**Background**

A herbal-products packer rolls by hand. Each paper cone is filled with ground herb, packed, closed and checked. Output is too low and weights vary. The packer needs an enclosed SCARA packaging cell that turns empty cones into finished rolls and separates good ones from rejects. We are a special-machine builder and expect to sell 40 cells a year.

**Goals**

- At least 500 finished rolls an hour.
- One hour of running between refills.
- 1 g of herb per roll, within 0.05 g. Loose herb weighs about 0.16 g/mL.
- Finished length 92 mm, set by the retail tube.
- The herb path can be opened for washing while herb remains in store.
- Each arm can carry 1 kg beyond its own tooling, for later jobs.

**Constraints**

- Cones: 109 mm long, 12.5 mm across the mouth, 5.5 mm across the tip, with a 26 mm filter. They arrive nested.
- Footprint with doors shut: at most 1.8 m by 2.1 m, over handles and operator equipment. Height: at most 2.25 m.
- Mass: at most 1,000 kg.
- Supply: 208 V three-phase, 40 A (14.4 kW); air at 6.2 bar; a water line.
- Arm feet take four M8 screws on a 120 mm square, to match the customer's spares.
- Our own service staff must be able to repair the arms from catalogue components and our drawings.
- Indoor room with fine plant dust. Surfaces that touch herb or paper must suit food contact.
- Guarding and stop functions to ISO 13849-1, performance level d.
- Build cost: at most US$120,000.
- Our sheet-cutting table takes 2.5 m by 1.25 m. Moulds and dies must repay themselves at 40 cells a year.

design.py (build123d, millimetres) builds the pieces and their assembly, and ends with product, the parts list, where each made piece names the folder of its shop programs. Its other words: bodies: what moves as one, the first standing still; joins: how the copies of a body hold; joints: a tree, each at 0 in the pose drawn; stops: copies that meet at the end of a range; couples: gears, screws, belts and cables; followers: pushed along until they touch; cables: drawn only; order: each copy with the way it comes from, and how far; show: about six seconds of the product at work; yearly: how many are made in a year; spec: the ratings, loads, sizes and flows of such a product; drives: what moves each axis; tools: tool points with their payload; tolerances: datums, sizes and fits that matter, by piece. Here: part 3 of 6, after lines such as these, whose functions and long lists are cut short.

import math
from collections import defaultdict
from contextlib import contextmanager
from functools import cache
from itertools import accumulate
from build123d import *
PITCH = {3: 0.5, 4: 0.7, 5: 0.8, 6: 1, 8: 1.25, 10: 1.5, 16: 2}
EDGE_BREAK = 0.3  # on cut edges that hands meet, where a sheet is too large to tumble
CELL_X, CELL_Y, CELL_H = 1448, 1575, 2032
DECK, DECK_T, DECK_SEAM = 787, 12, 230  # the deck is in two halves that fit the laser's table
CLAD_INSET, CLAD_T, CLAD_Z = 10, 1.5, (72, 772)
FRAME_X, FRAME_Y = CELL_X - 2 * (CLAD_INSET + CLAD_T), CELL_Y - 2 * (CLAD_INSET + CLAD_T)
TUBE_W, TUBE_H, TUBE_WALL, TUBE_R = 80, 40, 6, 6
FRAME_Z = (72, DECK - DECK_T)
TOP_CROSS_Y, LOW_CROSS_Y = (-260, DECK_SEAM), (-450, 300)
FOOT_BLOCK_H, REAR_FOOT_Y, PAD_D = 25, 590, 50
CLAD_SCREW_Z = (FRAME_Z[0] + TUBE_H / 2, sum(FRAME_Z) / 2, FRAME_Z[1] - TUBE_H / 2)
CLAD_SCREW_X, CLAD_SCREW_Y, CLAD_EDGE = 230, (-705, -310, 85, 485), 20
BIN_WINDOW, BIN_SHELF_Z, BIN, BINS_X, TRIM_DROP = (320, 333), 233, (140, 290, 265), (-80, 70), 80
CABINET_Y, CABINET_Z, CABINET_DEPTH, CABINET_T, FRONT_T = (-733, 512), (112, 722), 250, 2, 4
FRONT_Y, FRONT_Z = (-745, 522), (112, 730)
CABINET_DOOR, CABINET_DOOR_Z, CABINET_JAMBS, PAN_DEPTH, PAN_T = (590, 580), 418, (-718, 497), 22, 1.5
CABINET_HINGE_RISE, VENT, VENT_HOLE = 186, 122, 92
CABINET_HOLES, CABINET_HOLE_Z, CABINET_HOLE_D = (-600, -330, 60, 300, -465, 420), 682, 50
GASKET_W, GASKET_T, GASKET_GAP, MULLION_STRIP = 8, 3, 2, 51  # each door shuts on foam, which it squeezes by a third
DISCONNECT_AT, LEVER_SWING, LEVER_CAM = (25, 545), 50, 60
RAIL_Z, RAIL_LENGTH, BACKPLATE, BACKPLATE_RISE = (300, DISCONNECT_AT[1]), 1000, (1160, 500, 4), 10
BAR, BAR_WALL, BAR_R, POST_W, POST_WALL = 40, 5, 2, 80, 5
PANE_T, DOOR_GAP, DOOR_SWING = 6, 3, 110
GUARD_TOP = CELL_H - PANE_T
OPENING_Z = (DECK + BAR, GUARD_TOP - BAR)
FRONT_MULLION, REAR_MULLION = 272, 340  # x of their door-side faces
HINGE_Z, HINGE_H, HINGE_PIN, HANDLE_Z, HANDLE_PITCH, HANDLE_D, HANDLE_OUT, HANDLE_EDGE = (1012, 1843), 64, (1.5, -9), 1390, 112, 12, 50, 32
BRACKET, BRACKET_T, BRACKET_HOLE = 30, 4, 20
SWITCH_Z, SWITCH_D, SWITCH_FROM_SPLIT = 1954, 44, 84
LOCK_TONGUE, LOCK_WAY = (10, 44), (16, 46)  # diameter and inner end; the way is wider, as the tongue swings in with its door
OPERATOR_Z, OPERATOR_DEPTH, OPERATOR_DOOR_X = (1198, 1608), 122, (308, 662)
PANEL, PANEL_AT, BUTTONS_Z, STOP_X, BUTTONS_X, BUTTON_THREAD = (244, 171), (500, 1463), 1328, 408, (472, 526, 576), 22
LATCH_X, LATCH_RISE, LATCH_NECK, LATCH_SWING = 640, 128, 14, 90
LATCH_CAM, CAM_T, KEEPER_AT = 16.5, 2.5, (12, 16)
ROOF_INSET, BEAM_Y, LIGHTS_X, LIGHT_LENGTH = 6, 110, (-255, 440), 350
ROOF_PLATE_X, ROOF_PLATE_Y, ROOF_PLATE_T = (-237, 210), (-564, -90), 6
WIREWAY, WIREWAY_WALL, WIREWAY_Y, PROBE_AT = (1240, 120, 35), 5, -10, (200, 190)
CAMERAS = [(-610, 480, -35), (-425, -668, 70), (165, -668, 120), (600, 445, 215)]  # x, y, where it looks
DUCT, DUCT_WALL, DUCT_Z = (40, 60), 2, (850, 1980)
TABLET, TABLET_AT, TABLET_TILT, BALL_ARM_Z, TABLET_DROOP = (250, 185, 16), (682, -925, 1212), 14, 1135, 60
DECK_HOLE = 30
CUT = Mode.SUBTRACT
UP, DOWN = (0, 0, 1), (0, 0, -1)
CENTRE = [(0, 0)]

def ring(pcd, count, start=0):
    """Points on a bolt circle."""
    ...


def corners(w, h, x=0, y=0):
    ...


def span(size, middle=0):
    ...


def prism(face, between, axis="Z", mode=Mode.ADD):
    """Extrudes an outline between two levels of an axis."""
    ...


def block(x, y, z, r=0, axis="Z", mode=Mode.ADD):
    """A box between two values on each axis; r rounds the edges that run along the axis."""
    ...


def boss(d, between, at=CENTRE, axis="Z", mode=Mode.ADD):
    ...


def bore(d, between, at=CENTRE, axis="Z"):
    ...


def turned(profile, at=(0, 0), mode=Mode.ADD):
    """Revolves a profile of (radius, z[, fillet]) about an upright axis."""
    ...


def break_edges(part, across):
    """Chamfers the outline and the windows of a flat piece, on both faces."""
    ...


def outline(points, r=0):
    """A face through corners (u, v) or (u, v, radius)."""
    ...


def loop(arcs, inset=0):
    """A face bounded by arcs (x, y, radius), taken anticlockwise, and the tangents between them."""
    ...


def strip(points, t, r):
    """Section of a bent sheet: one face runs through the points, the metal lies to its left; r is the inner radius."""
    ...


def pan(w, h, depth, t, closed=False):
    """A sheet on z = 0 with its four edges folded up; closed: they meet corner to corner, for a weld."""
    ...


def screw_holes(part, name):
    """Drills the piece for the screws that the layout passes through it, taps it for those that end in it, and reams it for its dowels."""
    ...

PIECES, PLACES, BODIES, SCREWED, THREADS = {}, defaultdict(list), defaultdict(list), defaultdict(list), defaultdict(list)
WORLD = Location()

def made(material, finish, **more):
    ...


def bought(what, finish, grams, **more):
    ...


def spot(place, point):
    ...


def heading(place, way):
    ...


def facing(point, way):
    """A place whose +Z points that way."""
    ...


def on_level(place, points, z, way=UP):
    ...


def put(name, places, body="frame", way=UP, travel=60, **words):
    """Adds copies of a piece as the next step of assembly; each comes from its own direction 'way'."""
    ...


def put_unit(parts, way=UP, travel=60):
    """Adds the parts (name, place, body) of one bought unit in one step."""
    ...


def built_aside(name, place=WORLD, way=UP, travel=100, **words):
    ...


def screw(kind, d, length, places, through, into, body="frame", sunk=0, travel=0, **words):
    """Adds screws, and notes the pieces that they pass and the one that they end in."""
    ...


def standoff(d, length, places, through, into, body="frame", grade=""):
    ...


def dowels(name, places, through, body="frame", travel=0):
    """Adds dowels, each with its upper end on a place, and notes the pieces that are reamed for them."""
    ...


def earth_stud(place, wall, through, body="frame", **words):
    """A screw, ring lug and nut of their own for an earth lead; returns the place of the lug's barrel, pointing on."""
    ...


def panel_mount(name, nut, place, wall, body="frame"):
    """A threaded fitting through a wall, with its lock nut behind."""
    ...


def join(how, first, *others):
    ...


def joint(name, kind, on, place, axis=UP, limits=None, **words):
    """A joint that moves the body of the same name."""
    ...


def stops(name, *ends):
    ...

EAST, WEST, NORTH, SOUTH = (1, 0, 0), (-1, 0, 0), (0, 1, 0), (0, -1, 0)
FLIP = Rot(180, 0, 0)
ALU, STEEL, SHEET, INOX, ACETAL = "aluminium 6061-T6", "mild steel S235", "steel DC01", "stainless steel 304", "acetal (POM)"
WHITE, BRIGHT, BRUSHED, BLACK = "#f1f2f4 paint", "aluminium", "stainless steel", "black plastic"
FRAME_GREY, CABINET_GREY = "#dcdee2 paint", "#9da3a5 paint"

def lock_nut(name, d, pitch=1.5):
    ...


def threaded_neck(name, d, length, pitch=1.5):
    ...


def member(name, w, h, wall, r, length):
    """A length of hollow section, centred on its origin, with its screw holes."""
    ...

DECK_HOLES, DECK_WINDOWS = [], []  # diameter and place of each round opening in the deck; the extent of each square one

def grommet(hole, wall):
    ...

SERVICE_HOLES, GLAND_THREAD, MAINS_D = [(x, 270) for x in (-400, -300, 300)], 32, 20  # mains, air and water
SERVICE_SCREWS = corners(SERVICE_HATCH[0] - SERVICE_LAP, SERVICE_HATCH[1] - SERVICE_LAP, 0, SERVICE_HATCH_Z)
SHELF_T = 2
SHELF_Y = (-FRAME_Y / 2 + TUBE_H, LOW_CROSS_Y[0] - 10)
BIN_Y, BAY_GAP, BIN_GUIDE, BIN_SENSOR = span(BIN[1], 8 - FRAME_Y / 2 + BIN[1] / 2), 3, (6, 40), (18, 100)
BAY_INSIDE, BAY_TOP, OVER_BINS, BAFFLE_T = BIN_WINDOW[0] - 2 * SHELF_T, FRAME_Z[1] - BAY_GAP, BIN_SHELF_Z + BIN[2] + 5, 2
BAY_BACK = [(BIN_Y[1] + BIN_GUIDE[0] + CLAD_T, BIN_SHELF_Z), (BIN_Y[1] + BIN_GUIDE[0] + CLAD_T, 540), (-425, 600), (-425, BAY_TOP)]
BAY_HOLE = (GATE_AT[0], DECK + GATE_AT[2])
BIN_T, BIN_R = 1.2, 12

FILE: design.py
@made(INOX, BRUSHED)
def make_bin_wall():
    """A side and an end of a bin."""
    w, d, h = BIN
    with BuildPart() as p:
        prism(strip([(-w / 2, d / 2 - BIN_T), (-w / 2, -d / 2), (w / 2, -d / 2)], BIN_T, BIN_R), (BIN_T, h))
        cut_faces = [face for face in p.faces() if face.edges().sort_by(SortBy.LENGTH)[0].length < 2 * BIN_T]
        chamfer([edge for face in cut_faces for edge in face.edges() if edge.length > 2 * BIN_T], EDGE_BREAK)
    return p.part


@made(INOX, BRUSHED)
def make_bin_floor():
    with BuildPart() as p:
        (x0, x1), (y0, y1) = span(BIN[0]), span(BIN[1])
        prism(outline([(x0, y0, BIN_R + BIN_T), (x1, y0), (x1, y1, BIN_R + BIN_T), (x0, y1)], BIN_T), (0, BIN_T))
    return p.part


def frame_wall(turn):
    """A side of the frame: x along it, -y outward."""
    return Rot(0, 0, turn) * Pos(0, -(FRAME_X if turn % 180 else FRAME_Y) / 2, 0)


def on_wall(wall, points, out):
    return [wall * facing((x, -out, z), SOUTH) for x, z in points]


def along_x(x, y, z, roll=0):
    return Location(Plane((x, y, z), NORTH, EAST)) * Rot(0, 0, roll)


def along_y(x, y, z, roll=0):
    return Location(Plane((x, y, z), EAST, NORTH)) * Rot(0, 0, roll)


def base_frame():
    low, high = FRAME_Z
    x, y = (FRAME_X - TUBE_W) / 2, (FRAME_Y - TUBE_H) / 2
    uprights = put("Frame upright", [Location((i * x, j * y, (low + high) / 2), (180 * (j > 0), 180 * (i > 0), 0)) for i in (-1, 1) for j in (-1, 1)])
    for k, j in enumerate((-1, 1)):
        for z, roll in ((low + TUBE_W / 2, 90), (high - TUBE_W / 2, 270)):
            join("weld", put("Frame end rail", Rot(0, 0, 90 + 90 * j) * along_x(0, -y, z) * Rot(180 * (roll > 90), 0, 0) * Rot(0, 0, 90), way=(0, 1, 0)), uprights[k], uprights[2 + k])
    sides = {}
    for k, i in enumerate((-1, 1)):
        for z in (low + TUBE_H / 2, high - TUBE_H / 2):
            sides[i, z] = put("Frame side rail", Rot(0, 0, 90 + 90 * i) * along_y(-x, 0, z), way=WEST, travel=100)
            join("weld", sides[i, z], *uprights[2 * k:2 * k + 2])
    for z, ys in ((low + TUBE_H / 2, LOW_CROSS_Y), (high - TUBE_H / 2, TOP_CROSS_Y)):
        for cross in put("Frame cross rail", [along_x(0, v, z) for v in ys], way=(0, 1, 0)):
            join("weld", cross, sides[-1, z], sides[1, z])
    feet = [(i * x, v) for i in (-1, 1) for v in (-y, REAR_FOOT_Y)]
    blocks = put("Foot block", [Pos(u, v, low - FOOT_BLOCK_H) for u, v in feet], way=DOWN)
    for foot_block, above in zip(blocks, (uprights[0], sides[-1, low + TUBE_H / 2], uprights[2], sides[1, low + TUBE_H / 2])):
        join("weld", foot_block, above)
    put("Levelling foot", [Pos(u, v, 0) for u, v in feet], way=DOWN, travel=30)


def deck():
    put("Front deck", Pos(0, 0, DECK))
    put("Rear deck", Pos(0, 0, DECK))
    x = FRAME_X / 2 - TUBE_W + 18
    screw("Cap", 6, 20, on_level(WORLD, [(i * x, y) for i in (-1, 1) for y in (-620, 620)], DECK), DECKS, "Frame side rail")
    screw("Cap", 6, 20, on_level(WORLD, [(u, DECK_SEAM + v) for u in (-615, 615) for v in (-20, 20)], DECK), DECKS, "Frame cross rail")
    deck_dowels(Pos(0, 0, -1), [(i * x, y) for i in (-1, 1) for y in (-560, 560)], DECK, "Frame side rail")


DECKS = "Front deck, Rear deck"


def deck_dowels(place, points, top, through):
    """Reamed through both pieces once they are aligned, so that what comes off goes back to the same place."""
    spots = on_level(place, points, top)
    for at, pin in zip(spots, dowels("Dowel", spots, f"{DECKS}, {through}", travel=150)):
        join("press", pin, "Front deck-1" if at.position.Y < DECK_SEAM else "Rear deck-1")


def deck_hole(place, point, lined=True, d=DECK_HOLE):
    x, y, _ = spot(place, (*point, 0))
    DECK_HOLES.append((d, (round(x), round(y))))
    if lined:
        join("snap", put("Deck grommet", Pos(round(x), round(y), DECK), travel=20), "Front deck-1" if y < DECK_SEAM else "Rear deck-1")
    return round(x), round(y)

def claddings():
    low, middle, high = CLAD_SCREW_Z
    for name, turn in (("Front cladding", 0), ("Rear cladding", 180), ("Side cladding", 90)):
        wall = frame_wall(turn)
        if turn == 180:
            with built_aside("rear cladding", wall, SOUTH):
                sheet, (mains, air, water) = put(name, wall, way=SOUTH), on_wall(wall, SERVICE_HOLES, CLAD_T)
                join("press", sheet, *put("Clinch nut", [at * FLIP for at in on_wall(wall, SERVICE_SCREWS, 0)], travel=10))
                panel_mount("Mains gland", "Gland nut", mains, CLAD_T)
                panel_mount("Air cock", "Gland nut", air, CLAD_T)
                join("snap", sheet, put("Sheet grommet", water, travel=20))
            put("Service hatch", wall * Pos(0, -CLAD_T, 0), way=SOUTH)
            screw("Button", 5, 8, on_wall(wall, SERVICE_SCREWS, 2 * CLAD_T), "Service hatch", "")
        else:
            sheet = put(name, wall, way=SOUTH)
        edge = (FRAME_Y if turn == 90 else FRAME_X) / 2 - CLAD_EDGE
        screw("Button", 6, 10, on_wall(wall, [(i * edge, z) for i in (-1, 1) for z in CLAD_SCREW_Z], CLAD_T), name, "Frame upright")
        rails, xs = ("Frame side rail", [-y for y in CLAD_SCREW_Y[1::2]]) if turn == 90 else ("Frame end rail", (-CLAD_SCREW_X, CLAD_SCREW_X))
        screw("Button", 6, 10, on_wall(wall, [(x, z) for x in xs for z in (low, high)], CLAD_T), name, rails)
        if turn == 0:
            join("glue", put("Window trim", wall, way=DOWN, in_place="opened"), sheet)
    wall, edge = frame_wall(270), FRAME_Y / 2 - CLAD_EDGE
    for name, x in (("Wide strip", -edge), ("Narrow strip", edge)):
        put(name, wall, way=SOUTH)
        screw("Button", 6, 10, on_wall(wall, [(x, z) for z in CLAD_SCREW_Z], CLAD_T), name, "Frame upright")
    screw("Button", 6, 10, on_wall(wall, [(-FRONT_Y[1] - CLAD_EDGE, z) for z in (low, high)], CLAD_T), "Wide strip", "Frame side rail")
    put("Long strip", [wall * Pos(0, 0, z) for z in (low, high)], way=SOUTH)
    screw("Button", 6, 10, on_wall(wall, [(-y, z) for y in CLAD_SCREW_Y for z in (low, high)], CLAD_T), "Long strip", "Frame side rail")


def bin_bay():
    """Lowered into the frame before the deck goes on; returns the bins' stop."""
    with built_aside("bin bay", path=[[0, 0, 2], [0, 45, 0], [0, 0, DECK]]):
        shelf, on_shelf = put("Bin shelf", WORLD), Pos(sum(BINS_X) / 2, 0, BIN_SHELF_Z)
        pitch = BINS_X[1] - BINS_X[0]
        guides = put("Bin guide", [on_shelf * Pos(k * pitch, (SHELF_Y[0] + BIN_Y[1]) / 2, 0) for k in (-1, 0, 1)])
        stop = put("Bin guide", on_shelf * Pos(0, BIN_Y[1] + BIN_GUIDE[0] / 2, 0) * Rot(0, 0, 90))
        back = put("Bay back", WORLD)
        cheeks = put("Bin cheek", [Pos(x, 0, 0) for x in span(BIN_WINDOW[0] - SHELF_T)])
        join("weld", shelf, *guides, stop, back, *cheeks)
        join("weld", back, *cheeks)
        join("weld", put("Bin deflector", WORLD, way=WEST), cheeks[1])
        for x in BINS_X:
            panel_mount("Bin sensor", "Sensor nut", facing((x, BAY_BACK[0][0] - CLAD_T, BIN_SHELF_Z + BIN_SENSOR[1]), SOUTH), CLAD_T)
        join("snap", put("Sheet grommet", facing((BAY_HOLE[0], BAY_BACK[-1][0], BAY_HOLE[1]), NORTH), travel=20), back)
    for y, rail, height in ((SHELF_Y[0] - 24, "Frame end rail", TUBE_W), (LOW_CROSS_Y[0] + 12, "Frame cross rail", TUBE_H)):
        screw("Button", 6, 10, on_level(WORLD, [(-120, y), (120, y)], FRAME_Z[0] + height + SHELF_T), "Bin shelf", rail)
    put("Bin baffle", WORLD, travel=DECK - OVER_BINS)
    screw("Button", 6, 10, [facing((x, SHELF_Y[0] + BAFFLE_T, FRAME_Z[1] - TUBE_W / 2), NORTH) for x in (-120, 120)], "Bin baffle", "Frame end rail")
    return stop


def bins(stop):
    for number, x in zip((2, 1), BINS_X):
        name, place = f"bin {number}", Pos(x, sum(BIN_Y) / 2, BIN_SHELF_Z)
        with built_aside(name, way=SOUTH, travel=BIN[1] + 30):
            floor = put("Bin floor", place, name)
            walls = [put("Bin wall", place * Rot(0, 0, turn), name) for turn in (0, 180)]
            join("weld", floor, *walls)  # TIG, blended
            join("weld", *walls)
        joint(name, "slide", "frame", place, SOUTH, [0, BIN[1] + 20], loose=True)
        stops(name, (0, walls[1], stop))


# ---------------------------------------------------------------- hinged boxes (x runs along the door from its jamb, -y is outward)
BOX_PIN, BOX_SWING = (-7, -PAN_DEPTH), 110


def stop_lug(pin, reach, face, swing, between):
    """The lug that the opened door meets; face is how far the door's outside lies inward of the pin."""
    prism(Pos(*pin) * Rot(0, 0, -swing) * outline([(0, -5), (reach, face - 4), (reach, face), (0, face)]), between)


def box_hinge_fixed(name):
    with BuildPart() as p:
        block((-15, -1), (-5, 0), span(48), 3, "Y")
        block(span(10, BOX_PIN[0]), (BOX_PIN[1], 0), span(16))
        boss(12, span(16), [BOX_PIN])
        boss(5, span(30), [BOX_PIN])
        stop_lug(BOX_PIN, 16, 0, BOX_SWING, span(16))
        screw_holes(p, name)
    return p.part


def box_hinge_leaf(name):
    with BuildPart() as p:
        block((11, 24), (-PAN_DEPTH - 5, -PAN_DEPTH), span(30))
        for between in ((8.1, 15), (-15, -8.1)):
            boss(12, between, [BOX_PIN])
            block((BOX_PIN[0], 11), (-PAN_DEPTH - 5, -PAN_DEPTH), between)
        bore(5.1, span(30), [BOX_PIN])
        screw_holes(p, name)
    return p.part


@bought("enclosure hinge with 110 degree stop, grey", "#d5d8da paint", 25, material="zinc")
def make_cabinet_hinge():
    return box_hinge_fixed("Cabinet hinge")


@bought("enclosure hinge with 110 degree stop, grey", "#d5d8da paint", 25, material="zinc")
def make_cabinet_hinge_leaf():
    return box_hinge_leaf("Cabinet hinge leaf")


@bought("enclosure hinge with 110 degree stop, black", "black paint", 25, material="zinc")
def make_box_hinge():
    return box_hinge_fixed("Box hinge")


@bought("enclosure hinge with 110 degree stop, black", "black paint", 25, material="zinc")
def make_box_hinge_leaf():
    return box_hinge_leaf("Box hinge leaf")


@contextmanager
def hung_door(name, width, hinge, jamb, rises, fixed_to, shut_on, past_cams):
    """Fits out a pan door aside, then hangs it, sliding its cams home. Its outer face is its z = 0; +z points into the box."""
    body, places = name.lower(), [jamb * Pos(0, 0, z) for z in rises]
    with built_aside(body, path=[[20 * v for v in heading(jamb, past_cams)], [100 * v for v in heading(jamb, SOUTH)]]):
        door = put(name, jamb * Location(Plane((width / 2, -PAN_DEPTH, 0), EAST, NORTH)), body)
        halves = [put_unit([(hinge, at, "frame"), (f"{hinge} leaf", at, body)], SOUTH) for at in places]
        screw("Button", 4, 6, [at * facing((17.5, PAN_T - PAN_DEPTH, 0), NORTH) for at in places], name, f"{hinge} leaf", body)
        yield door
    screw("Button", 4, 10, [s for at in places for s in on_wall(at, [(-8, -19.5), (-8, 19.5)], 5)], hinge, fixed_to)
    joint(body, "hinge", "frame", jamb * Pos(*BOX_PIN, 0), DOWN, [0, BOX_SWING], holds_by="hand", after=OPENS_AFTER[body])
    stops(body, (0, door, shut_on), (BOX_SWING, door, halves[0][0]))


def pan_door(name, w, h, openings, gap=0):
    """gap: what its rim leaves for a gasket."""
    with BuildPart() as p:
        pan(w, h, PAN_DEPTH - gap, PAN_T, closed=gap > 0)
        for copy in PLACES[name]:
            for place, size in openings:
                x, y, _ = (copy.inverse() * place).position
                if isinstance(size, tuple):
                    block(span(size[0], x), span(size[1], y), (0, PAN_T), 2, mode=CUT)
                else:
                    bore(size, (0, PAN_T), [(x, y)])
        screw_holes(p, name)
    return p.part


CUT_OUTS = defaultdict(list)  # for each door: the place and size of the openings that its fittings need


OPENS_AFTER = defaultdict(dict)  # for each door: what must move first
SPINDLE_D, CAM_SQUARE, CAM_PLAY = 10, 7, 0.2


def latch_lug(angle):
    return Rot(0, 0, angle) * outline([(0, -2), (9, -2), (9, 2), (0, 2)])


def latch_neck(name, height, swing):
    """Ends a latch's housing: its thread, the spindle's bore and the room in which the spindle's lug turns from stop to stop."""
    threaded_neck(name, BUTTON_THREAD, LATCH_NECK)
    bore(SPINDLE_D + 0.1, (-LATCH_NECK, height))
    for angle in (0, swing):
        prism(latch_lug(angle), (-4.05, -0.95), mode=CUT)
    prism(outline([(0, 0), *[ring(19.2, 1, -12 + (swing + 24) * k / 8)[0] for k in range(9)]]), (-4.05, -0.95), mode=CUT)


def latch_spindle(part, name, height, depth):
    """Ends a latch's moving part: spindle, stop lug and the square for its cam."""
    boss(SPINDLE_D, (-depth, height))
    prism(latch_lug(0), (-4, -1))
    block(span(CAM_SQUARE), span(CAM_SQUARE), (0.3 - depth - CAM_T, -depth), 1)
    screw_holes(part, name)


def latch_cam(length, ramp=0):
    """ramp: how far its bevelled edge draws the door in."""
    plan = [(0, 0, 8), (length - 5, 0, 5)]
    with BuildPart() as p:
        prism(loop(plan), (-CAM_T, -ramp))
        if ramp:
            loft([Pos(0, 0, -ramp) * loop(plan), loop(plan, 2 * ramp)], ruled=True)
        block(span(CAM_SQUARE + 0.1), span(CAM_SQUARE + 0.1), (-CAM_T, 0), 1, mode=CUT)
    return p.part


def latch(name, door, pieces, place, depth, swing, cam_turn=0):
    """Housing, spindle and cam of a bought latch, whose seal's friction keeps its setting; the door opens once it is turned."""
    body = door.lower()
    CUT_OUTS[door].append((place, BUTTON_THREAD + 0.5))
    fixed, moving = put_unit([(pieces[0], place, body), (pieces[1], place, name)], travel=70)
    put("Panel nut", place * Pos(0, 0, -PAN_T) * FLIP, body, travel=50)
    put(pieces[2], place * Pos(0, 0, -depth) * Rot(0, 0, cam_turn), name, DOWN, 20)
    screw("Button", 4, 10, on_level(place, CENTRE, -depth - CAM_T, DOWN), "", pieces[1], name)
    joint(name, "hinge", body, place, UP, [0, swing], holds_by=[fixed, moving])
    stops(name, (0, moving, fixed), (swing, moving, fixed))
    OPENS_AFTER[body][name] = swing


def fit_through(door, name, place, size, body):
    CUT_OUTS[door].append((place, size))
    return put(name, place, body, travel=70)


# ---------------------------------------------------------------- control cabinet
@made(SHEET, CABINET_GREY)
def make_cabinet_tray():
    """Back and walls, with welded corners; z runs from the back toward the doors."""
    with BuildPart() as p:
        pan(CABINET_Y[1] - CABINET_Y[0], CABINET_Z[1] - CABINET_Z[0], CABINET_DEPTH, CABINET_T, closed=True)
        bore(CABINET_HOLE_D, (0, CABINET_T), [(sum(CABINET_Y) / 2 - y, CABINET_HOLE_Z - sum(CABINET_Z) / 2) for y in CABINET_HOLES])
        screw_holes(p, "Cabinet tray")
    return p.part


@bought("membrane cable entry for a 50 mm hole", "black rubber", 9, material="rubber EPDM")
def make_cabinet_grommet():
    return grommet(CABINET_HOLE_D, CABINET_T)


@made(STEEL, CABINET_GREY)
def make_cabinet_front():
    with BuildPart() as p:
        block((-FRONT_Y[1], -FRONT_Y[0]), (-FRONT_T, 0), FRONT_Z, 2, "Y")
        block((15 - CABINET_JAMBS[1], -15 - CABINET_JAMBS[0]), (-FRONT_T, 0), span(CABINET_DOOR[1] - 30, CABINET_DOOR_Z), 5, "Y", CUT)
        break_edges(p, Axis.Y)
        screw_holes(p, "Cabinet front")
    return p.part


@made(STEEL, "#c4c8ca paint")
def make_cabinet_mullion():
    """Comes off to let the backplate in."""
    with BuildPart() as p:
        block(span(CABINET_JAMBS[1] - CABINET_JAMBS[0] - 2 * CABINET_DOOR[0] - 4), (-FRONT_T, 0), span(CABINET_DOOR[1] + 4), 2, "Y")
        screw_holes(p, "Cabinet mullion")
    return p.part


@made(STEEL, "#c4c8ca paint")
def make_mullion_strip():
    """Screwed behind the mullion, flush with the front: the doors' inner edges shut on it."""
    with BuildPart() as p:
        block(span(MULLION_STRIP), (0, FRONT_T), span(CABINET_DOOR[1] - 30.4), 2, "Y")
        screw_holes(p, "Mullion strip")
    return p.part


@bought("self-adhesive foam seal 8 x 3, closed-cell EPDM", "black rubber", 12, material="foam")
def make_door_gasket():
    w, h = (size + 2 for size in CABINET_DOOR)
    with BuildPart() as p:
        block(span(w), (-GASKET_T, 0), span(h), 2, "Y")
        block(span(w - 2 * GASKET_W), (-GASKET_T, 0), span(h - 2 * GASKET_W), 0, "Y", CUT)
    return p.part


@made(STEEL, "zinc steel")
def make_backplate():
    w, h, t = BACKPLATE
    with BuildPart() as p:
        block(span(w), span(h), (0, t), 5)
        screw_holes(p, "Backplate")
    return p.part


RAIL_H = 7.5


@bought("top-hat rail 35 x 7.5, EN 60715, 1 m", "zinc steel", 330, material="steel")
def make_mounting_rail():
    with BuildPart() as p:
        prism(strip([(-17.5, RAIL_H - 1), (-13.5, RAIL_H - 1), (-13.5, 0), (13.5, 0), (13.5, RAIL_H - 1), (17.5, RAIL_H - 1)], 1, 0.8), span(RAIL_LENGTH), "X")
        screw_holes(p, "Mounting rail")
    return p.part


DEVICES = {  # width, height, depth, terminals in a row
    "Disconnector": (60, 90, 80, 4), "Breaker": (54, 85, 75, 3), "Contactor": (45, 85, 105, 3), "Control supply": (82, 124, 130, 4), "Drive supply": (110, 124, 150, 4),
    "Cell controller": (220, 100, 85, 12), "Safety controller": (45, 100, 115, 4), "Axis drive": (45, 150, 130, 4), "Weighing amplifier": (25, 100, 110, 2),
    "Circuit protector": (54, 90, 80, 6), "Network switch": (50, 110, 80, 4), "Terminal strip": (260, 60, 50, 16)}


def rail_device(name):
    """A housing that snaps on a 35 mm rail, with a row of terminals above and below."""
    w, h, d, poles = DEVICES[name]
    with BuildPart() as p:
        block(span(w), span(h), (RAIL_H - 3, d))
        block(span(w), span(35), (RAIL_H - 1, RAIL_H), mode=CUT)
        block(span(w), span(33.8), (RAIL_H - 3, RAIL_H - 1), mode=CUT)
        for side in (-1, 1):
            block(span(w), (side * h / 2, side * (h / 2 - 16)), (d - 18, d), mode=CUT)
            bore(5, (d - 24, d - 18), [((k + 0.5) * w / poles - w / 2, side * (h / 2 - 8)) for k in range(poles)])
    return p.part


DISCONNECT_SHAFT = 6


@bought("switch disconnector, 3 poles and an earth terminal, 600 V 63 A, with the shaft for its door handle", "#50555a plastic", 400)
def make_disconnector():
    door = CABINET_DEPTH - CABINET_T - BACKPLATE_RISE - BACKPLATE[2] + FRONT_T + PAN_DEPTH
    with BuildPart() as p:
        add(rail_device("Disconnector"))
        block(span(DISCONNECT_SHAFT), span(DISCONNECT_SHAFT), (DEVICES["Disconnector"][2], door - 8))
    return p.part


@bought("circuit breaker, 3 poles, 240 V 16 A", "#e6e6e0 plastic", 360)
def make_breaker():
    return rail_device("Breaker")


@bought("safety contactor, 3 poles, 32 A, coil 24 V", "#3b3f44 plastic", 560)
def make_contactor():
    return rail_device("Contactor")


@bought("power supply, 208 V in, 24 V 480 W out", BRIGHT, 1300)
def make_control_supply():
    return rail_device("Control supply")


@bought("power supply, 208 V in, 48 V 960 W out", BRIGHT, 2400)
def make_drive_supply():
    return rail_device("Drive supply")


@bought("electronic circuit protector 24 V, 12 fused channels, each set from 1 to 6 A", "#3b3f44 plastic", 210)
def make_circuit_protector():
    return rail_device("Circuit protector")


@bought("programmable controller 24 V 30 W with 64 inputs and outputs", "#26282b plastic", 1100)
def make_cell_controller():
    return rail_device("Cell controller")


@bought("safety controller 24 V 4 W, two channels, with instant and delayed relay outputs and a timed release for guard locks", "#e8c412 plastic", 300)
def make_safety_controller():
    return rail_device("Safety controller")


@bought("servo and stepper drive, 48 V, 10 A, 20 A peak, safe torque off", "#26282b plastic", 600)
def make_axis_drive():
    return rail_device("Axis drive")


@bought("weighing amplifier 24 V 3 W", "#2f6fd0 plastic", 150)
def make_weighing_amplifier():
    return rail_device("Weighing amplifier")


@bought("Ethernet switch 24 V 40 W, 12 ports, power over Ethernet", "#3b3f44 plastic", 300)
def make_network_switch():
    return rail_device("Network switch")


@bought("terminal strip, 32 ways, 600 V 40 A, with earth terminals", "#9a9c98 plastic", 420)
def make_terminal_strip():
    return rail_device("Terminal strip")


RAIL_ROWS = (["Terminal strip", "Weighing amplifier", "Weighing amplifier", *["Axis drive"] * 5, "Drive supply", "Control supply"],
             ["Breaker", "Breaker", "Breaker", "Contactor", "Contactor", "Disconnector", "Circuit protector", "Safety controller", "Cell controller", "Network switch"])
RAIL_X = ([-360, -190, -150, -90, -25, 40, 105, 170, 275, 400], [-460, -400, -340, -270, -215, sum(CABINET_Y) / 2 - DISCONNECT_AT[0], -55, 20, 200, 400])


@made(SHEET, CABINET_GREY)
def make_right_cabinet_door():
    return pan_door("Right cabinet door", *CABINET_DOOR, CUT_OUTS["Right cabinet door"], GASKET_GAP)


@made(SHEET, CABINET_GREY)
def make_left_cabinet_door():
    return pan_door("Left cabinet door", *CABINET_DOOR, CUT_OUTS["Left cabinet door"], GASKET_GAP)


def louvred_vent(behind):
    """Snaps into a 92 mm square cut-out."""
    with BuildPart() as p:
        block(span(VENT), span(VENT), (0, 12), 8)
        chamfer(p.edges().group_by(Axis.Z)[-1], 2)
        block(span(VENT_HOLE), span(VENT_HOLE), (-behind, 0), 2)
        block(span(VENT_HOLE + 1.2), span(30), (-PAN_T - 3, -PAN_T))
        block(span(VENT_HOLE - 4), span(VENT_HOLE - 4), (-behind, 4), 2, mode=CUT)
        for y in range(-48, 37, 12):
            block(span(VENT - 18), span(4, y), (3, 12), mode=CUT)
        block(span(VENT - 18), (43, 55), (10, 12), 2, mode=CUT)  # finger recess
        block(span(20, -10), (38, 55), (10, 14), 3)  # release tab of the grille
        if behind > 20:
            boss(40, (-behind, 3))  # fan hub
            block(span(VENT_HOLE - 2), span(6), (-behind, 6 - behind))
    return p.part


@bought("filter fan 24 V 4 W, 92 mm cut-out", "white plastic", 330)
def make_filter_fan():
    return louvred_vent(45)


@bought("outlet filter, 92 mm cut-out", "white plastic", 110)
def make_outlet_filter():
    return louvred_vent(12)


LEVER_LATCH, LEVER_DEPTH = "lever handle with key lock, for a cam latch", PAN_DEPTH + FRONT_T + CAM_PLAY


@bought(LEVER_LATCH, "black paint", 130, material="zinc")
def make_cabinet_handle():
    with BuildPart() as p:
        prism(loop([(0, 0, 24), (0, -32, 15)]), (0, 10))
        latch_neck("Cabinet handle", 10, LEVER_SWING)
    return p.part


@bought(LEVER_LATCH, "black paint", 230, material="zinc")
def make_handle_lever():
    with BuildPart() as p:
        prism(outline([(20, 10.1), (16, 38, 10), (-14, 58, 14), (-120, 58, 8), (-142, 42, 3), (-136, 36, 3), (-116, 46, 6), (-34, 44, 8), (-14, 10.1)]), span(24), "X")
        bore(14, (52, 58), [(0, -26)])
        boss(12, (52, 57), [(0, -26)])  # lock barrel
        block(span(1.5), span(7, -26), (54, 57), mode=CUT)
        latch_spindle(p, "Handle lever", 10.1, LEVER_DEPTH)
    return p.part


@bought("latch cam, 60 mm, with lead-in", "zinc steel", 18, material="steel")
def make_handle_cam():
    return latch_cam(LEVER_CAM, 1.5)


@bought("lock nut M22 x 1.5", "zinc steel", 8)
def make_panel_nut():
    return lock_nut("Panel nut", BUTTON_THREAD)


def panel_device(door, name, place, body, behind=0):
    CUT_OUTS[door].append((place, BUTTON_THREAD + 0.5))
    copy = put(name, place, body, travel=70)
    put("Panel nut", place * Pos(0, 0, -PAN_T - behind) * FLIP, body, travel=50)
    return copy


@bought("collar for a disconnector's door handle", "#f0d011 plastic", 30)
def make_disconnect_collar():
    with BuildPart() as p:
        turned([(BUTTON_THREAD / 2 + 0.2, 0), (39, 0), (39, 12), (36, 16), (BUTTON_THREAD / 2 + 0.2, 16)])
    return p.part


@bought("rotary door handle for a disconnector, padlockable", "#d8281e plastic", 70)
def make_disconnect_knob():
    with BuildPart() as p:
        turned([(0, 0), (34, 0), (33, 10), (24, 20), (0, 22)])
        prism(outline([(-33, 5), (33, 5), (30, 44, 6), (-24, 40, 6)]), span(16), "Y")
        threaded_neck("Disconnect knob", BUTTON_THREAD, 30)
        block(span(BUTTON_THREAD), span(DISCONNECT_SHAFT + 1.5), (-30, -23), mode=CUT)  # takes the shaft as the door shuts
    return p.part


EARTHS = {}


def cabinet():
    """Returns the front, on which the doors shut."""
    wall = frame_wall(270)
    back = Location(Plane((CABINET_DEPTH - FRAME_X / 2, sum(CABINET_Y) / 2, sum(CABINET_Z) / 2), SOUTH, WEST))
    plate = back * Pos(0, -12, CABINET_T + BACKPLATE_RISE)
    mounts = corners(BACKPLATE[0] - 80, BACKPLATE[1] - 60)
    with built_aside("cabinet", way=WEST, travel=300):
        tray = put("Cabinet tray", back)
        front = put("Cabinet front", wall, way=SOUTH)
        join("weld", front, tray)
        for y in CABINET_HOLES:
            join("snap", put("Cabinet grommet", facing((CABINET_DEPTH - FRAME_X / 2, y, CABINET_HOLE_Z), EAST), travel=20), tray)
        standoff(5, BACKPLATE_RISE, on_level(plate, mounts, -BACKPLATE_RISE), "Cabinet tray", "")
        put("Nut", on_level(plate, mounts, -BACKPLATE_RISE - CABINET_T, DOWN), travel=14)
        EARTHS["tray"] = earth_stud(back * facing((-420, -285, 0), DOWN), CABINET_T, "Cabinet tray", path=[[-14, 0, 0], [0, 0, 80], [-CABINET_DEPTH, 0, 0]])
        put("Backplate", plate, travel=CABINET_DEPTH)
        screw("Button", 5, 10, on_level(plate, mounts, BACKPLATE[2]), "Backplate", "")
        for z, names, xs in zip(RAIL_Z, RAIL_ROWS, RAIL_X):
            place = plate * Pos(0, z - plate.position.Z, BACKPLATE[2])
            rail = put("Mounting rail", place, travel=30)
            screw("Button", 4, 8, on_level(place, [(-480, 0), (-60, 0), (480, 0)], 1), "Mounting rail", "Backplate")
            for name, x in zip(names, xs):
                join("snap", put(name, place * Pos(x, 0, 0), travel=30), rail)
    inside = CABINET_Z[0] + CABINET_T
    screw("Cap", 6, 10, on_level(WORLD, [(40 - FRAME_X / 2, y) for y in (-560, 340)], inside), "Cabinet tray", "Frame side rail", travel=60)
    screw("Cap", 6, 10, on_level(WORLD, [(120 - FRAME_X / 2, y) for y in LOW_CROSS_Y], inside), "Cabinet tray", "Frame cross rail", travel=60)
    frame_earth = Pos(40 - FRAME_X / 2, 220, inside)  # earths the frame, and through it the deck, cladding and guard
    screw("Cap", 6, 10, [frame_earth], "Cabinet tray", "Frame side rail", travel=60)
    EARTHS["frame"] = frame_earth * Pos(0, 0, 6)
    mullion = wall * Pos(-sum(CABINET_JAMBS) / 2, -FRONT_T, CABINET_DOOR_Z)
    with built_aside("mullion", wall, SOUTH):
        put("Cabinet mullion", mullion)
        put("Mullion strip", mullion, way=NORTH)
        screw("Button", 4, 8, [mullion * facing((0, FRONT_T, z), NORTH) for z in (-240, 0, 240)], "Mullion strip", "Cabinet mullion")
    screw("Button", 4, 8, on_wall(mullion, [(0, z) for z in span(CABINET_DOOR[1] - 12)], FRONT_T), "Cabinet mullion", "Cabinet front")
    return front


def cabinet_doors(front):
    wall = frame_wall(270) * Pos(0, -FRONT_T, 0)

    def on_door(y, z):
        return wall * Location(Plane((-y, -PAN_DEPTH, z), EAST, SOUTH))

    for name, y, turn, vent, vent_at, handle_y in (("Left cabinet door", CABINET_JAMBS[1], 0, "Filter fan", (305, 287), -42), ("Right cabinet door", CABINET_JAMBS[0], 180, "Outlet filter", (-505, 543), -182)):
        body, jamb = name.lower(), wall * Pos(-y, 0, CABINET_DOOR_Z) * Rot(0, turn, 0)
        gasket = put("Door gasket", jamb * Pos(CABINET_DOOR[0] / 2, 0, 0), way=SOUTH)
        join("glue", gasket, front)
        with hung_door(name, CABINET_DOOR[0], "Cabinet hinge", jamb, span(2 * CABINET_HINGE_RISE), "Cabinet front", gasket, WEST) as door:
            join("snap", fit_through(name, vent, on_door(*vent_at), (VENT_HOLE, VENT_HOLE), body), door)
            latch(f"{body} latch", name, ("Cabinet handle", "Handle lever", "Handle cam"), on_door(handle_y, 412), LEVER_DEPTH, LEVER_SWING, turn)  # behind the mullion
            rim = wall * Location(Plane((-y + (-90 if turn else 90), -11, CABINET_DOOR_Z - CABINET_DOOR[1] / 2), EAST, DOWN))
            EARTHS[body] = earth_stud(rim, PAN_T, name, body)
            if not turn:
                collar = on_door(*DISCONNECT_AT)
                put("Disconnect collar", collar, body)
                panel_device(name, "Disconnect knob", collar * Pos(0, 0, 16), body, 16)


@bought("air service set 1/2 NPT: filter, regulator 6.2 bar, dump valve 24 V 2 W", BRIGHT, 1500)
def make_air_set():
    with BuildPart() as p:
        block(span(230), (-20, 45), (0, 4), 4)
        block(span(180), (-6, 0), (4, 200))
        block(span(180), (0, 56), (130, 186), 4, "X")
        boss(46, (40, 130), [(-60, 28)])
        boss(40, (186, 240), [(0, 28)])
        block((40, 80), (8, 48), (186, 230), 3)
        screw_holes(p, "Air set")
    return p.part


# ---------------------------------------------------------------- guard
POST_LENGTH, LONG_BAR, SIDE_BAR = GUARD_TOP - DECK, CELL_X - 2 * POST_W, CELL_Y - 2 * BAR
OPENING_H, BAY = OPENING_Z[1] - OPENING_Z[0], (FRONT_MULLION + BAR, LONG_BAR / 2)
ANODISED = "#dfe1e5 anodised aluminium"
PROFILE = "aluminium 6063-T6"


def post(name):
    return member(name, POST_W, BAR, POST_WALL, BAR_R, POST_LENGTH)


def bar(name, length):
    return member(name, BAR, BAR, BAR_WALL, BAR_R, length)


@made(PROFILE, ANODISED)
def make_door_post():
    return post("Door post")


@made(PROFILE, ANODISED)
def make_rear_door_post():
    return post("Rear door post")


@made(PROFILE, ANODISED)
def make_operator_post():
    return post("Operator post")


@made(PROFILE, ANODISED)
def make_rear_post():
    return post("Rear post")


@made(PROFILE, ANODISED)
def make_front_sill():
    return bar("Front sill", LONG_BAR)


@made(PROFILE, ANODISED)
def make_rear_sill():
    return bar("Rear sill", LONG_BAR)


@made(PROFILE, ANODISED)
def make_side_sill():
    return bar("Side sill", SIDE_BAR)


@made(PROFILE, ANODISED)
def make_front_top_rail():
    return bar("Front top rail", LONG_BAR)


@made(PROFILE, ANODISED)
def make_rear_top_rail():
    return bar("Rear top rail", LONG_BAR)


@made(PROFILE, ANODISED)
def make_side_top_rail():
    return bar("Side top rail", SIDE_BAR)


@made(PROFILE, ANODISED)
def make_front_mullion():
    return bar("Front mullion", OPENING_H)


@made(PROFILE, ANODISED)
def make_rear_mullion():
    return bar("Rear mullion", OPENING_H)


@made(PROFILE, ANODISED)
def make_crossbar():
    return bar("Crossbar", BAY[1] - BAY[0])


@made(PROFILE, ANODISED)
def make_roof_beam():
    return member("Roof beam", POST_W, BAR, POST_WALL, BAR_R, CELL_X - 2 * BAR)


@made(PROFILE, "#aeb6bf anodised aluminium")
def make_cable_duct():
    return member("Cable duct", *DUCT, DUCT_WALL, BAR_R, DUCT_Z[1] - DUCT_Z[0])


BRACKET_Y = (PANE_T, BAR - PANE_T)


@bought("die-cast corner bracket 30 x 30 x 28 with a tapped web for panes", BRIGHT, 24, material="aluminium")
def make_corner_bracket():
    """Its corner is the y axis, its legs run along +x and +z."""
    with BuildPart() as p:
        prism(outline([(0, 0), (BRACKET, 0), (BRACKET, BRACKET_T), (BRACKET_T, BRACKET_T), (BRACKET_T, BRACKET), (0, BRACKET)]), BRACKET_Y, "Y")
        prism(outline([(0, 0), (BRACKET, 0), (BRACKET, 12), (12, BRACKET), (0, BRACKET)]), (PANE_T, PANE_T + 5), "Y")
        screw_holes(p, "Corner bracket")
    return p.part


def pane(name, w, h):
    """A clear pane about its middle; y runs through it."""
    with BuildPart() as p:
        block(span(w), span(PANE_T), span(h), 3, "Y")
        screw_holes(p, name)
    return p.part


DOOR_H = OPENING_H - 2 * DOOR_GAP
DOOR_W = {"Front door": (FRONT_MULLION + LONG_BAR / 2) / 2, "Rear door": (REAR_MULLION + LONG_BAR / 2) / 2, "Side door": SIDE_BAR / 2}  # jamb to split
FIXED_PANES = {"Lower pane": (BAY, (OPENING_Z[0], OPERATOR_Z[0] - BAR)), "Upper pane": (BAY, (OPERATOR_Z[1] + BAR, OPENING_Z[1])), "Rear pane": ((-LONG_BAR / 2, -REAR_MULLION - BAR), OPENING_Z)}


def door_pane(name):
    return pane(name, DOOR_W[name] - 2 * DOOR_GAP, DOOR_H)


def fixed_pane(name):
    x, z = FIXED_PANES[name]
    return pane(name, x[1] - x[0] - 2, z[1] - z[0] - 2)


@made("PC", "clear")
def make_front_door():
    return door_pane("Front door")


@made("PC", "clear")
def make_rear_door():
    return door_pane("Rear door")


@made("PC", "clear")
def make_side_door():
    return door_pane("Side door")


@made("PC", "clear")
def make_lower_pane():
    return fixed_pane("Lower pane")


@made("PC", "clear")
def make_upper_pane():
    return fixed_pane("Upper pane")


@made("PC", "clear")
def make_rear_pane():
    return fixed_pane("Rear pane")


DOOR_HINGE = "guard door hinge 64 x 62 with 110 degree stop"


@bought(DOOR_HINGE, "black paint", 60, material="zinc")
def make_door_hinge():
    x, y = HINGE_PIN
    with BuildPart() as p:
        block((-30, x - 8), (-6, 0), span(HINGE_H), 2, "Y")
        for side in (-1, 1):
            between = side * 11, side * HINGE_H / 2
            boss(14, between, [HINGE_PIN])
            block((x - 9, x), (y, -2.5), between)
            stop_lug(HINGE_PIN, 7.5, -y, DOOR_SWING, (side * 27, side * HINGE_H / 2))
        boss(6, span(22), [HINGE_PIN])
        screw_holes(p, "Door hinge")
    return p.part


@bought(DOOR_HINGE, "black paint", 50, material="zinc")
def make_door_hinge_leaf():
    x, y = HINGE_PIN
    with BuildPart() as p:
        block((x + 13, 32), (-6, 0), span(HINGE_H), 2, "Y")
        block((x + 8, x + 13), (-6, 0), span(52))
        boss(14, span(21.8), [HINGE_PIN])
        block((x, x + 9), (-6, -2.5), span(21.8))
        bore(6.1, span(22), [HINGE_PIN])
        screw_holes(p, "Door hinge leaf")
    return p.part


HANDLE_R = 20


@made(INOX, "polished stainless steel")
def make_door_handle():
    """Its feet stand on y = 0."""
    half = HANDLE_PITCH / 2
    with BuildPart() as p:
        with BuildLine() as path:
            FilletPolyline((0, 0, -half), (0, -HANDLE_OUT, -half), (0, -HANDLE_OUT, half), (0, 0, half), radius=HANDLE_R)
        with BuildSketch(Plane(origin=(0, 0, -half), z_dir=SOUTH)):
            Circle(HANDLE_D / 2)
        sweep(path=path.line)
        screw_holes(p, "Door handle")
    return p.part


DOOR_STOP = (100, 26, 12)


@made(ALU, BRIGHT)
def make_door_stop():
    w, d, h = DOOR_STOP
    with BuildPart() as p:
        block(span(w), (PANE_T, PANE_T + d), (0, h), 4)
        screw_holes(p, "Door stop")
    return p.part


@bought("guard locking switch, locked by spring and released by power, 1000 N, coded, two safety outputs, 24 V 5 W, with auxiliary release by tool", "#c9b816 plastic", 330)
def make_door_switch():
    """Hangs under a top rail; its axis is y."""
    top = OPENING_Z[1] - SWITCH_Z
    with BuildPart() as p:
        boss(SWITCH_D, (31, 96), axis="Y")
        boss(SWITCH_D + 4, (31, 50), axis="Y")
        boss(16, (96, 135), axis="Y")  # plug
        block(span(30), (34, 70), (15, top))
        block(span(56), (10, 50), (top - 6, top), 4)
        bore(LOCK_WAY[0], (31, LOCK_WAY[1]), axis="Y")
        screw_holes(p, "Door switch")
    return p.part


@bought("coded actuator with tongue for a guard locking switch", "#17171a plastic", 60)
def make_switch_actuator():
    with BuildPart() as p:
        boss(SWITCH_D, (PANE_T, 30), axis="Y")
        boss(LOCK_TONGUE[0], (30, LOCK_TONGUE[1]), axis="Y")
        screw_holes(p, "Switch actuator")
    return p.part


def roof_pane(name, y):
    with BuildPart() as p:
        block(span(CELL_X - 2 * ROOF_INSET), y, (0, PANE_T), 3)
        screw_holes(p, name)
    return p.part


@made("acrylic", "#e4e4ec plastic")
def make_front_roof():
    return roof_pane("Front roof", (ROOF_INSET - CELL_Y / 2, BEAM_Y - 1))


@made("acrylic", "#e4e4ec plastic")
def make_rear_roof():
    return roof_pane("Rear roof", (BEAM_Y + 1, CELL_Y / 2 - ROOF_INSET))


@made("aluminium 5052-H32", "#98a2ad anodised aluminium")
def make_roof_plate():
    with BuildPart() as p:
        block(ROOF_PLATE_X, ROOF_PLATE_Y, (-ROOF_PLATE_T, 0), 5)
        screw_holes(p, "Roof plate")
    return p.part


@made(PROFILE, "#aeb6bf anodised aluminium")
def make_roof_wireway():
    length, w, h = WIREWAY
    return member("Roof wireway", w, h, WIREWAY_WALL, BAR_R, length)


@bought("LED light bar 24 V 12 W, 350 mm", "#f4f9ff plastic", 300)
def make_light_bar():
    with BuildPart() as p:
        prism(outline([(-16, 0, 0), (-16, -28, 14), (16, -28, 14), (16, 0, 0)]), span(LIGHT_LENGTH), "X")
        block(span(LIGHT_LENGTH + 40), span(24), (-4, 0), 4)
        screw_holes(p, "Light bar")
    return p.part


@bought("turret camera on a junction box, power over Ethernet, 48 V 6 W", "white plastic", 620)
def make_dome_camera():
    with BuildPart() as p:
        turned([(0, 0), (64, 0), (64, -42), (62, -42), (62, -44), (64, -44), (63, -62), (54, -100), (0, -100)])
        with Locations((0, 0, -100)):
            Sphere(48, rotation=(0, 0, 180))
        with BuildSketch(Plane((0, 0, -100), z_dir=(1, 0, -0.7)).offset(37)):
            Circle(32)
        extrude(amount=15, mode=CUT)
        screw_holes(p, "Dome camera")
    return p.part


@bought("camera window, dark glass, 56 mm", "#101c30 plastic", 8)
def make_camera_window():
    with BuildPart() as p:
        turned([(0, 0), (28, 0), (28, 1), (14, 2.5), (0, 3)])
    return p.part


@bought("air temperature and humidity probe 24 V 1 W, hanging", "#cfe0ee plastic", 260)
def make_room_probe():
    with BuildPart() as p:
        turned([(0, 0), (22, 0), (22, -10), (9, -10), (9, -50), (24, -56), (24, -80), (30, -84), (30, -150, 14), (0, -150)])
        screw_holes(p, "Room probe")
    return p.part


def guard_wall(turn):
    """A side of the guard: x along it, -y outward."""
    return Rot(0, 0, turn) * Pos(0, -(CELL_X if turn % 180 else CELL_Y) / 2, 0)


def brackets(wall, x, z, names, which=range(4)):
    """Brackets in an opening's corners, anticlockwise from the lower left; names: its floor, right side, top and left side."""
    places = []
    for k in which:
        at = wall * Pos(x[k in (1, 2)], 0, z[k > 1]) * Rot(0, -90 * k, 0)
        put("Corner bracket", at, way=(1, 0, 1), travel=30)
        screw("Cap", 5, 10, [at * facing((BRACKET_HOLE, BAR / 2, BRACKET_T), UP)], "Corner bracket", names[k], travel=60)
        screw("Cap", 5, 10, [at * facing((BRACKET_T, BAR / 2, BRACKET_HOLE), EAST)], "Corner bracket", names[k - 1], travel=60)
        places.append(at)
    return places

def guard_frame():
    front, right, rear, left = (guard_wall(turn) for turn in (0, 90, 180, 270))
    inner, middle = BAR / 2, (DECK + GUARD_TOP) / 2
    x, y = (CELL_X - POST_W) / 2, (CELL_Y - BAR) / 2
    rails = {"Front": (front, (-560, 120, 420)), "Rear": (rear, (-500, -200, 560)), "Side": (left, (-560, 560)), "Side ": (right, (-560, 560))}
    for side, (wall, screws_at) in rails.items():
        name = f"{side.strip()} sill"
        put(name, wall * along_x(0, inner, DECK + inner), way=(0, 1, 0))
        screw("Cap", 6, 16, on_level(wall, [(u, inner) for u in screws_at], DECK + BAR_WALL), name, DECKS, sunk=BAR)
    for name, i, j in (("Door post", -1, -1), ("Rear door post", -1, 1), ("Operator post", 1, -1), ("Rear post", 1, 1)):
        put(name, Pos(i * x, j * y, middle))
    put("Front mullion", front * Pos(FRONT_MULLION + inner, inner, middle))
    put("Rear mullion", rear * Pos(-REAR_MULLION - inner, inner, middle))
    put("Crossbar", [front * along_x(sum(BAY) / 2, inner, z, roll) for z, roll in ((OPERATOR_Z[0] - inner, 0), (OPERATOR_Z[1] + inner, 0))], way=WEST)
    for side, (wall, _) in rails.items():
        put(f"{side.strip()} top rail", wall * along_x(0, inner, GUARD_TOP - inner), way=(0, 1, 0))
    with built_aside("roof beam"):
        put("Roof beam", along_x(0, BEAM_Y, GUARD_TOP - inner), way=(0, 1, 0))
        for light in [Pos(u, BEAM_Y, OPENING_Z[1]) for u in LIGHTS_X]:
            put("Light bar", light, way=DOWN)
            screw("Button", 5, 10, on_level(light, [(u, 0) for u in span(LIGHT_LENGTH + 20)], -4, DOWN), "Light bar", "Roof beam")
    for i, turn in ((-1, 0), (1, 180)):
        corner = Pos(i * (CELL_X / 2 - BAR), BEAM_Y - i * POST_W / 2, GUARD_TOP) * Rot(0, 0, turn) * Rot(-90, 0, 0)
        brackets(corner, (0, 0), (0, 0), ["Roof beam", "", "", "Side top rail"], [0])

    ends = span(SIDE_BAR)
    brackets(left, ends, OPENING_Z, ["Side sill", "Door post", "Side top rail", "Rear door post"])
    brackets(right, ends, OPENING_Z, ["Side sill", "Rear post", "Side top rail", "Operator post"])
    brackets(front, span(LONG_BAR), OPENING_Z, ["Front sill", "", "Front top rail", "Door post"], [0, 3])
    brackets(rear, span(LONG_BAR), OPENING_Z, ["Rear sill", "Rear door post", "Rear top rail", ""], [1, 2])
    for name, wall, names in (("Lower pane", front, ["Front sill", "Operator post", "Crossbar", "Front mullion"]), ("Upper pane", front, ["Crossbar", "Operator post", "Front top rail", "Front mullion"]),
                              ("Rear pane", rear, ["Rear sill", "Rear mullion", "Rear top rail", "Rear post"])):
        u, z = FIXED_PANES[name]
        places = brackets(wall, u, z, names)
        put(name, wall * Pos(sum(u) / 2, PANE_T / 2, sum(z) / 2), way=SOUTH)
        screw("Button", 5, 12, [at * facing((13, 0, 13), SOUTH) for at in places], name, "Corner bracket")

    for name, i, j in (("Operator post", 1, -1), ("Rear door post", -1, 1), ("Rear post", 1, 1)):
        duct = Pos(i * (LONG_BAR / 2 + DUCT[0] / 2), j * (SIDE_BAR / 2 - DUCT[1] / 2), sum(DUCT_Z) / 2) * Rot(0, 0, 180 * (j > 0))
        put("Cable duct", duct, way=NORTH, travel=30)
        screw("Cap", 5, 10, [duct * facing((0, DUCT_WALL - DUCT[1] / 2, z), NORTH) for z in (-480, 480)], "Cable duct", name, sunk=DUCT[1])


def roof():
    under = Pos(0, 0, GUARD_TOP)
    for name, y, cameras in (("Front roof", -1, CAMERAS[1:3]), ("Rear roof", 1, CAMERAS[::3])):
        with built_aside(name.lower(), travel=200):
            put(name, under)
            for u, v, look in cameras:
                at = under * Pos(u, v, 0) * Rot(0, 0, look)
                camera = put("Dome camera", at, way=DOWN)
                screw("Button", 4, 16, on_level(at, [(0, -40), (0, 40)], PANE_T), name, "Dome camera")
                join("glue", put("Camera window", at * Location(Plane((0, 0, -100), z_dir=(1, 0, -0.7)).offset(37))), camera)
            if y < 0:
                put("Roof plate", under, way=DOWN)
                screw("Button", 4, 12, on_level(under, corners(380, 400, sum(ROOF_PLATE_X) / 2, sum(ROOF_PLATE_Y) / 2), PANE_T), name, "Roof plate")
                put("Roof wireway", along_x(0, WIREWAY_Y, GUARD_TOP - WIREWAY[2] / 2), way=(0, -1, 0))
                screw("Button", 5, 12, on_level(under, [(u, WIREWAY_Y) for u in (-500, 0, 500)], PANE_T), name, "Roof wireway")
            else:
                put("Room probe", under * Pos(*PROBE_AT, 0), way=DOWN)
                screw("Button", 6, 16, on_level(under, [PROBE_AT], PANE_T), name, "Room probe")
        edge = (CELL_Y - BAR) / 2
        screw("Button", 5, 12, on_level(under, [(u, y * edge) for u in (-540, 40, 540)], PANE_T), name, "Front top rail" if y < 0 else "Rear top rail")
        screw("Button", 5, 12, on_level(under, [(u, BEAM_Y + y * 20) for u in (-540, 540)], PANE_T), name, "Roof beam")
        screw("Button", 5, 12, on_level(under, [(i * (CELL_X - BAR) / 2, y * 400) for i in (-1, 1)], PANE_T), name, "Side top rail")


def guard_doors():
    """Each pair of doors; returns the places of their switches."""
    half, side, switches = LONG_BAR / 2, SIDE_BAR / 2, []
    pairs = {"front": (0, "Front", (-half, FRONT_MULLION), ("Door post", "Front mullion")), "right": (90, "Side", (-side, side), ("Operator post", "Rear post")),
             "rear": (180, "Rear", (-REAR_MULLION, half), ("Rear mullion", "Rear door post")), "left": (270, "Side", (-side, side), ("Rear door post", "Door post"))}
    for face, (turn, kind, jambs, carriers) in pairs.items():
        wall, name, split = guard_wall(turn), f"{kind} door", sum(jambs) / 2
        stop = put("Door stop", wall * Pos(split, 0, OPENING_Z[0]))
        screw("Button", 5, 20, on_level(wall, [(split + u, BAR / 2) for u in (-35, 35)], OPENING_Z[0] + DOOR_STOP[2]), "Door stop", f"{kind} sill")
        for number, (sign, x, carrier) in enumerate(zip((1, -1), jambs, carriers), 1):
            body = f"{face} door {number}"
            switch = wall * Pos(split - sign * SWITCH_FROM_SPLIT, 0, SWITCH_Z)
            put("Door switch", switch, way=DOWN)
            screw("Button", 5, 12, on_level(switch, [(-21, BAR / 2), (21, BAR / 2)], OPENING_Z[1] - SWITCH_Z - 6, DOWN), "Door switch", f"{kind} top rail")
            hinges = [wall * Pos(x, 0, z) * Rot(0, 90 - 90 * sign, 0) for z in HINGE_Z]
            handle = wall * Pos(split - sign * HANDLE_EDGE, 0, HANDLE_Z)
            with built_aside(body, wall, SOUTH):
                door = put(name, wall * Pos(x + sign * DOOR_W[name] / 2, PANE_T / 2, sum(OPENING_Z) / 2) * Rot(0, 0, 90 - 90 * sign), body)
                halves = [put_unit([("Door hinge", at, "frame"), ("Door hinge leaf", at, body)], SOUTH) for at in hinges]
                screw("Button", 5, 12, [at * facing((22, PANE_T, z), NORTH) for at in hinges for z in (-21, 21)], name, "Door hinge leaf", body)
                put("Door handle", handle, body, SOUTH)
                screw("Button", 5, 16, [handle * facing((0, PANE_T, z), NORTH) for z in span(HANDLE_PITCH)], name, "Door handle", body)
                put("Switch actuator", switch, body, NORTH)
                screw("Button", 6, 16, on_wall(switch, CENTRE, 0), name, "Switch actuator", body)
            screw("Button", 5, 12, [s for at in hinges for s in on_wall(at, [(-BAR / 2, -21), (-BAR / 2, 21)], 6)], "Door hinge", carrier)
            joint(body, "hinge", "frame", hinges[0] * Pos(*HINGE_PIN, 0), DOWN, [0, DOOR_SWING], holds_by="hand")  # its switch's spring locks it until the cell is at rest
            stops(body, (0, door, stop), (DOOR_SWING, door, halves[0][0]))
            switches.append(switch)
    return switches


# ---------------------------------------------------------------- operator's place
OPERATOR_BOX = (BAY[1] - BAY[0] - 2, OPERATOR_Z[1] - OPERATOR_Z[0])
OPERATOR_BACK = Location(Plane((sum(BAY) / 2, OPERATOR_DEPTH - CELL_Y / 2, sum(OPERATOR_Z) / 2), EAST, SOUTH))
OPERATOR_HOLE = (120, -150)  # in the back, from its middle


@made(SHEET, "#b4b9bc paint")
def make_operator_box():
    with BuildPart() as p:
        pan(*OPERATOR_BOX, OPERATOR_DEPTH, PAN_T)
        bore(DECK_HOLE, (0, PAN_T), [OPERATOR_HOLE])
        screw_holes(p, "Operator box")
    return p.part


@made(SHEET, "#b4b9bc paint")
def make_operator_door():
    return pan_door("Operator door", OPERATOR_DOOR_X[1] - OPERATOR_DOOR_X[0], OPERATOR_BOX[1], CUT_OUTS["Operator door"])


PANEL_CUT_OUT, SCREEN = (220, 146), (156, 96)


@bought("touch panel 7 inch, 24 V 10 W, Ethernet", "#0e0e10 plastic", 850)
def make_touch_panel():
    with BuildPart() as p:
        block(span(PANEL[0]), span(PANEL[1]), (0, 6), 5)
        block(span(SCREEN[0]), span(SCREEN[1], 2), (4.5, 6), mode=CUT)
        boss(14, (6, 7), [(x, -66) for x in (-46, 0, 46)])
        block(span(PANEL_CUT_OUT[0]), span(PANEL_CUT_OUT[1]), (-42, 0), 2)
        block(span(PANEL_CUT_OUT[0] + 1.2), span(30), (-PAN_T - 3, -PAN_T))  # spring clips
    return p.part


@bought("touch panel's protective screen", "#8fa9c8 plastic", 25)
def make_panel_screen():
    with BuildPart() as p:
        block(span(SCREEN[0] - 1), span(SCREEN[1] - 1, 2), (4.5, 5.5))
    return p.part


def push_button(name, head):
    """For a 22 mm hole, with its contact block."""
    with BuildPart() as p:
        turned(head)
        threaded_neck(name, BUTTON_THREAD, 18)
        block(span(14), span(14), (-42, -18))
    return p.part


BUTTON_HEAD_LINE = [(0, 0), (15, 0), (15, 12), (12.5, 12), (12.5, 17, 2), (0, 17)]


@bought("emergency stop button 22 mm, two opening contacts, 24 V", "#d8281e plastic", 70)
def make_stop_button():
    return push_button("Stop button", [(0, 0), (15, 0), (15, 20), (20, 22), (20, 36, 5), (0, 38)])


@bought("guard collar for an emergency stop", "#f0d011 plastic", 15)
def make_stop_disc():
    with BuildPart() as p:
        turned([(BUTTON_THREAD / 2 + 0.2, 0), (38, 0), (38, 5), (34, 10), (22, 10), (22, 3), (BUTTON_THREAD / 2 + 0.2, 3)])
    return p.part


@bought("push button 22 mm, yellow, 24 V: reset", "#f0c811 plastic", 40)
def make_reset_button():
    return push_button("Reset button", BUTTON_HEAD_LINE)


@bought("push button 22 mm, green, 24 V: start", "#0c6b45 plastic", 40)
def make_start_button():
    return push_button("Start button", BUTTON_HEAD_LINE)


@bought("push button 22 mm, red, 24 V: cycle stop", "#e04a40 plastic", 40)
def make_halt_button():
    return push_button("Halt button", BUTTON_HEAD_LINE)


SLOTTED_LATCH, LATCH_DEPTH, KEEPER_TURN = "quarter-turn latch, slotted", LATCH_NECK + 0.3, math.degrees(math.atan2(*KEEPER_AT[::-1]))


@bought(SLOTTED_LATCH, "black paint", 25, material="zinc")
def make_door_latch():
    with BuildPart() as p:
        turned([(0, 0), (14, 0), (13, 5), (0, 5)])
        latch_neck("Door latch", 5, LATCH_SWING)
    return p.part


@bought(SLOTTED_LATCH, "black paint", 10, material="zinc")
def make_latch_spindle():
    with BuildPart() as p:
        latch_spindle(p, "Latch spindle", 5, LATCH_DEPTH)
        block(span(SPINDLE_D), span(2), (2, 5), mode=CUT)
    return p.part


@bought("latch cam, 16.5 mm", "zinc steel", 4, material="steel")
def make_latch_cam():
    return latch_cam(LATCH_CAM)


@bought("headed keeper stud M5 for a cam latch", "zinc steel", 7, material="steel")
def make_latch_keeper():
    neck = PAN_DEPTH - LATCH_DEPTH + CAM_PLAY
    with BuildPart() as p:
        turned([(0, 0), (3.2, 0), (3.2, neck), (7.5, neck), (7.5, neck + 3), (0, neck + 3)])
        block(span(15), span(1.6), (neck + 1.5, neck + 3), mode=CUT)
        threaded_neck("Latch keeper", 5, 6, PITCH[5])
    return p.part


BALL_ARM_X = (CELL_X - POST_W) / 2
TABLET_PLACE = Location(TABLET_AT, (TABLET_TILT, 0, 0))


TABLET_ARM = "friction arm with an 8 N m torque hinge, base plate and tablet cradle"
ARM_PIVOT, ARM_FALL, ARM_NECK = (-30, 0), 15, 14


def arm_neck(angle):
    return Pos(*ARM_PIVOT) * Rot(0, 0, 180 + ARM_FALL + angle) * outline([(0, -ARM_NECK / 2), (30, -ARM_NECK / 2), (30, ARM_NECK / 2), (0, ARM_NECK / 2)])
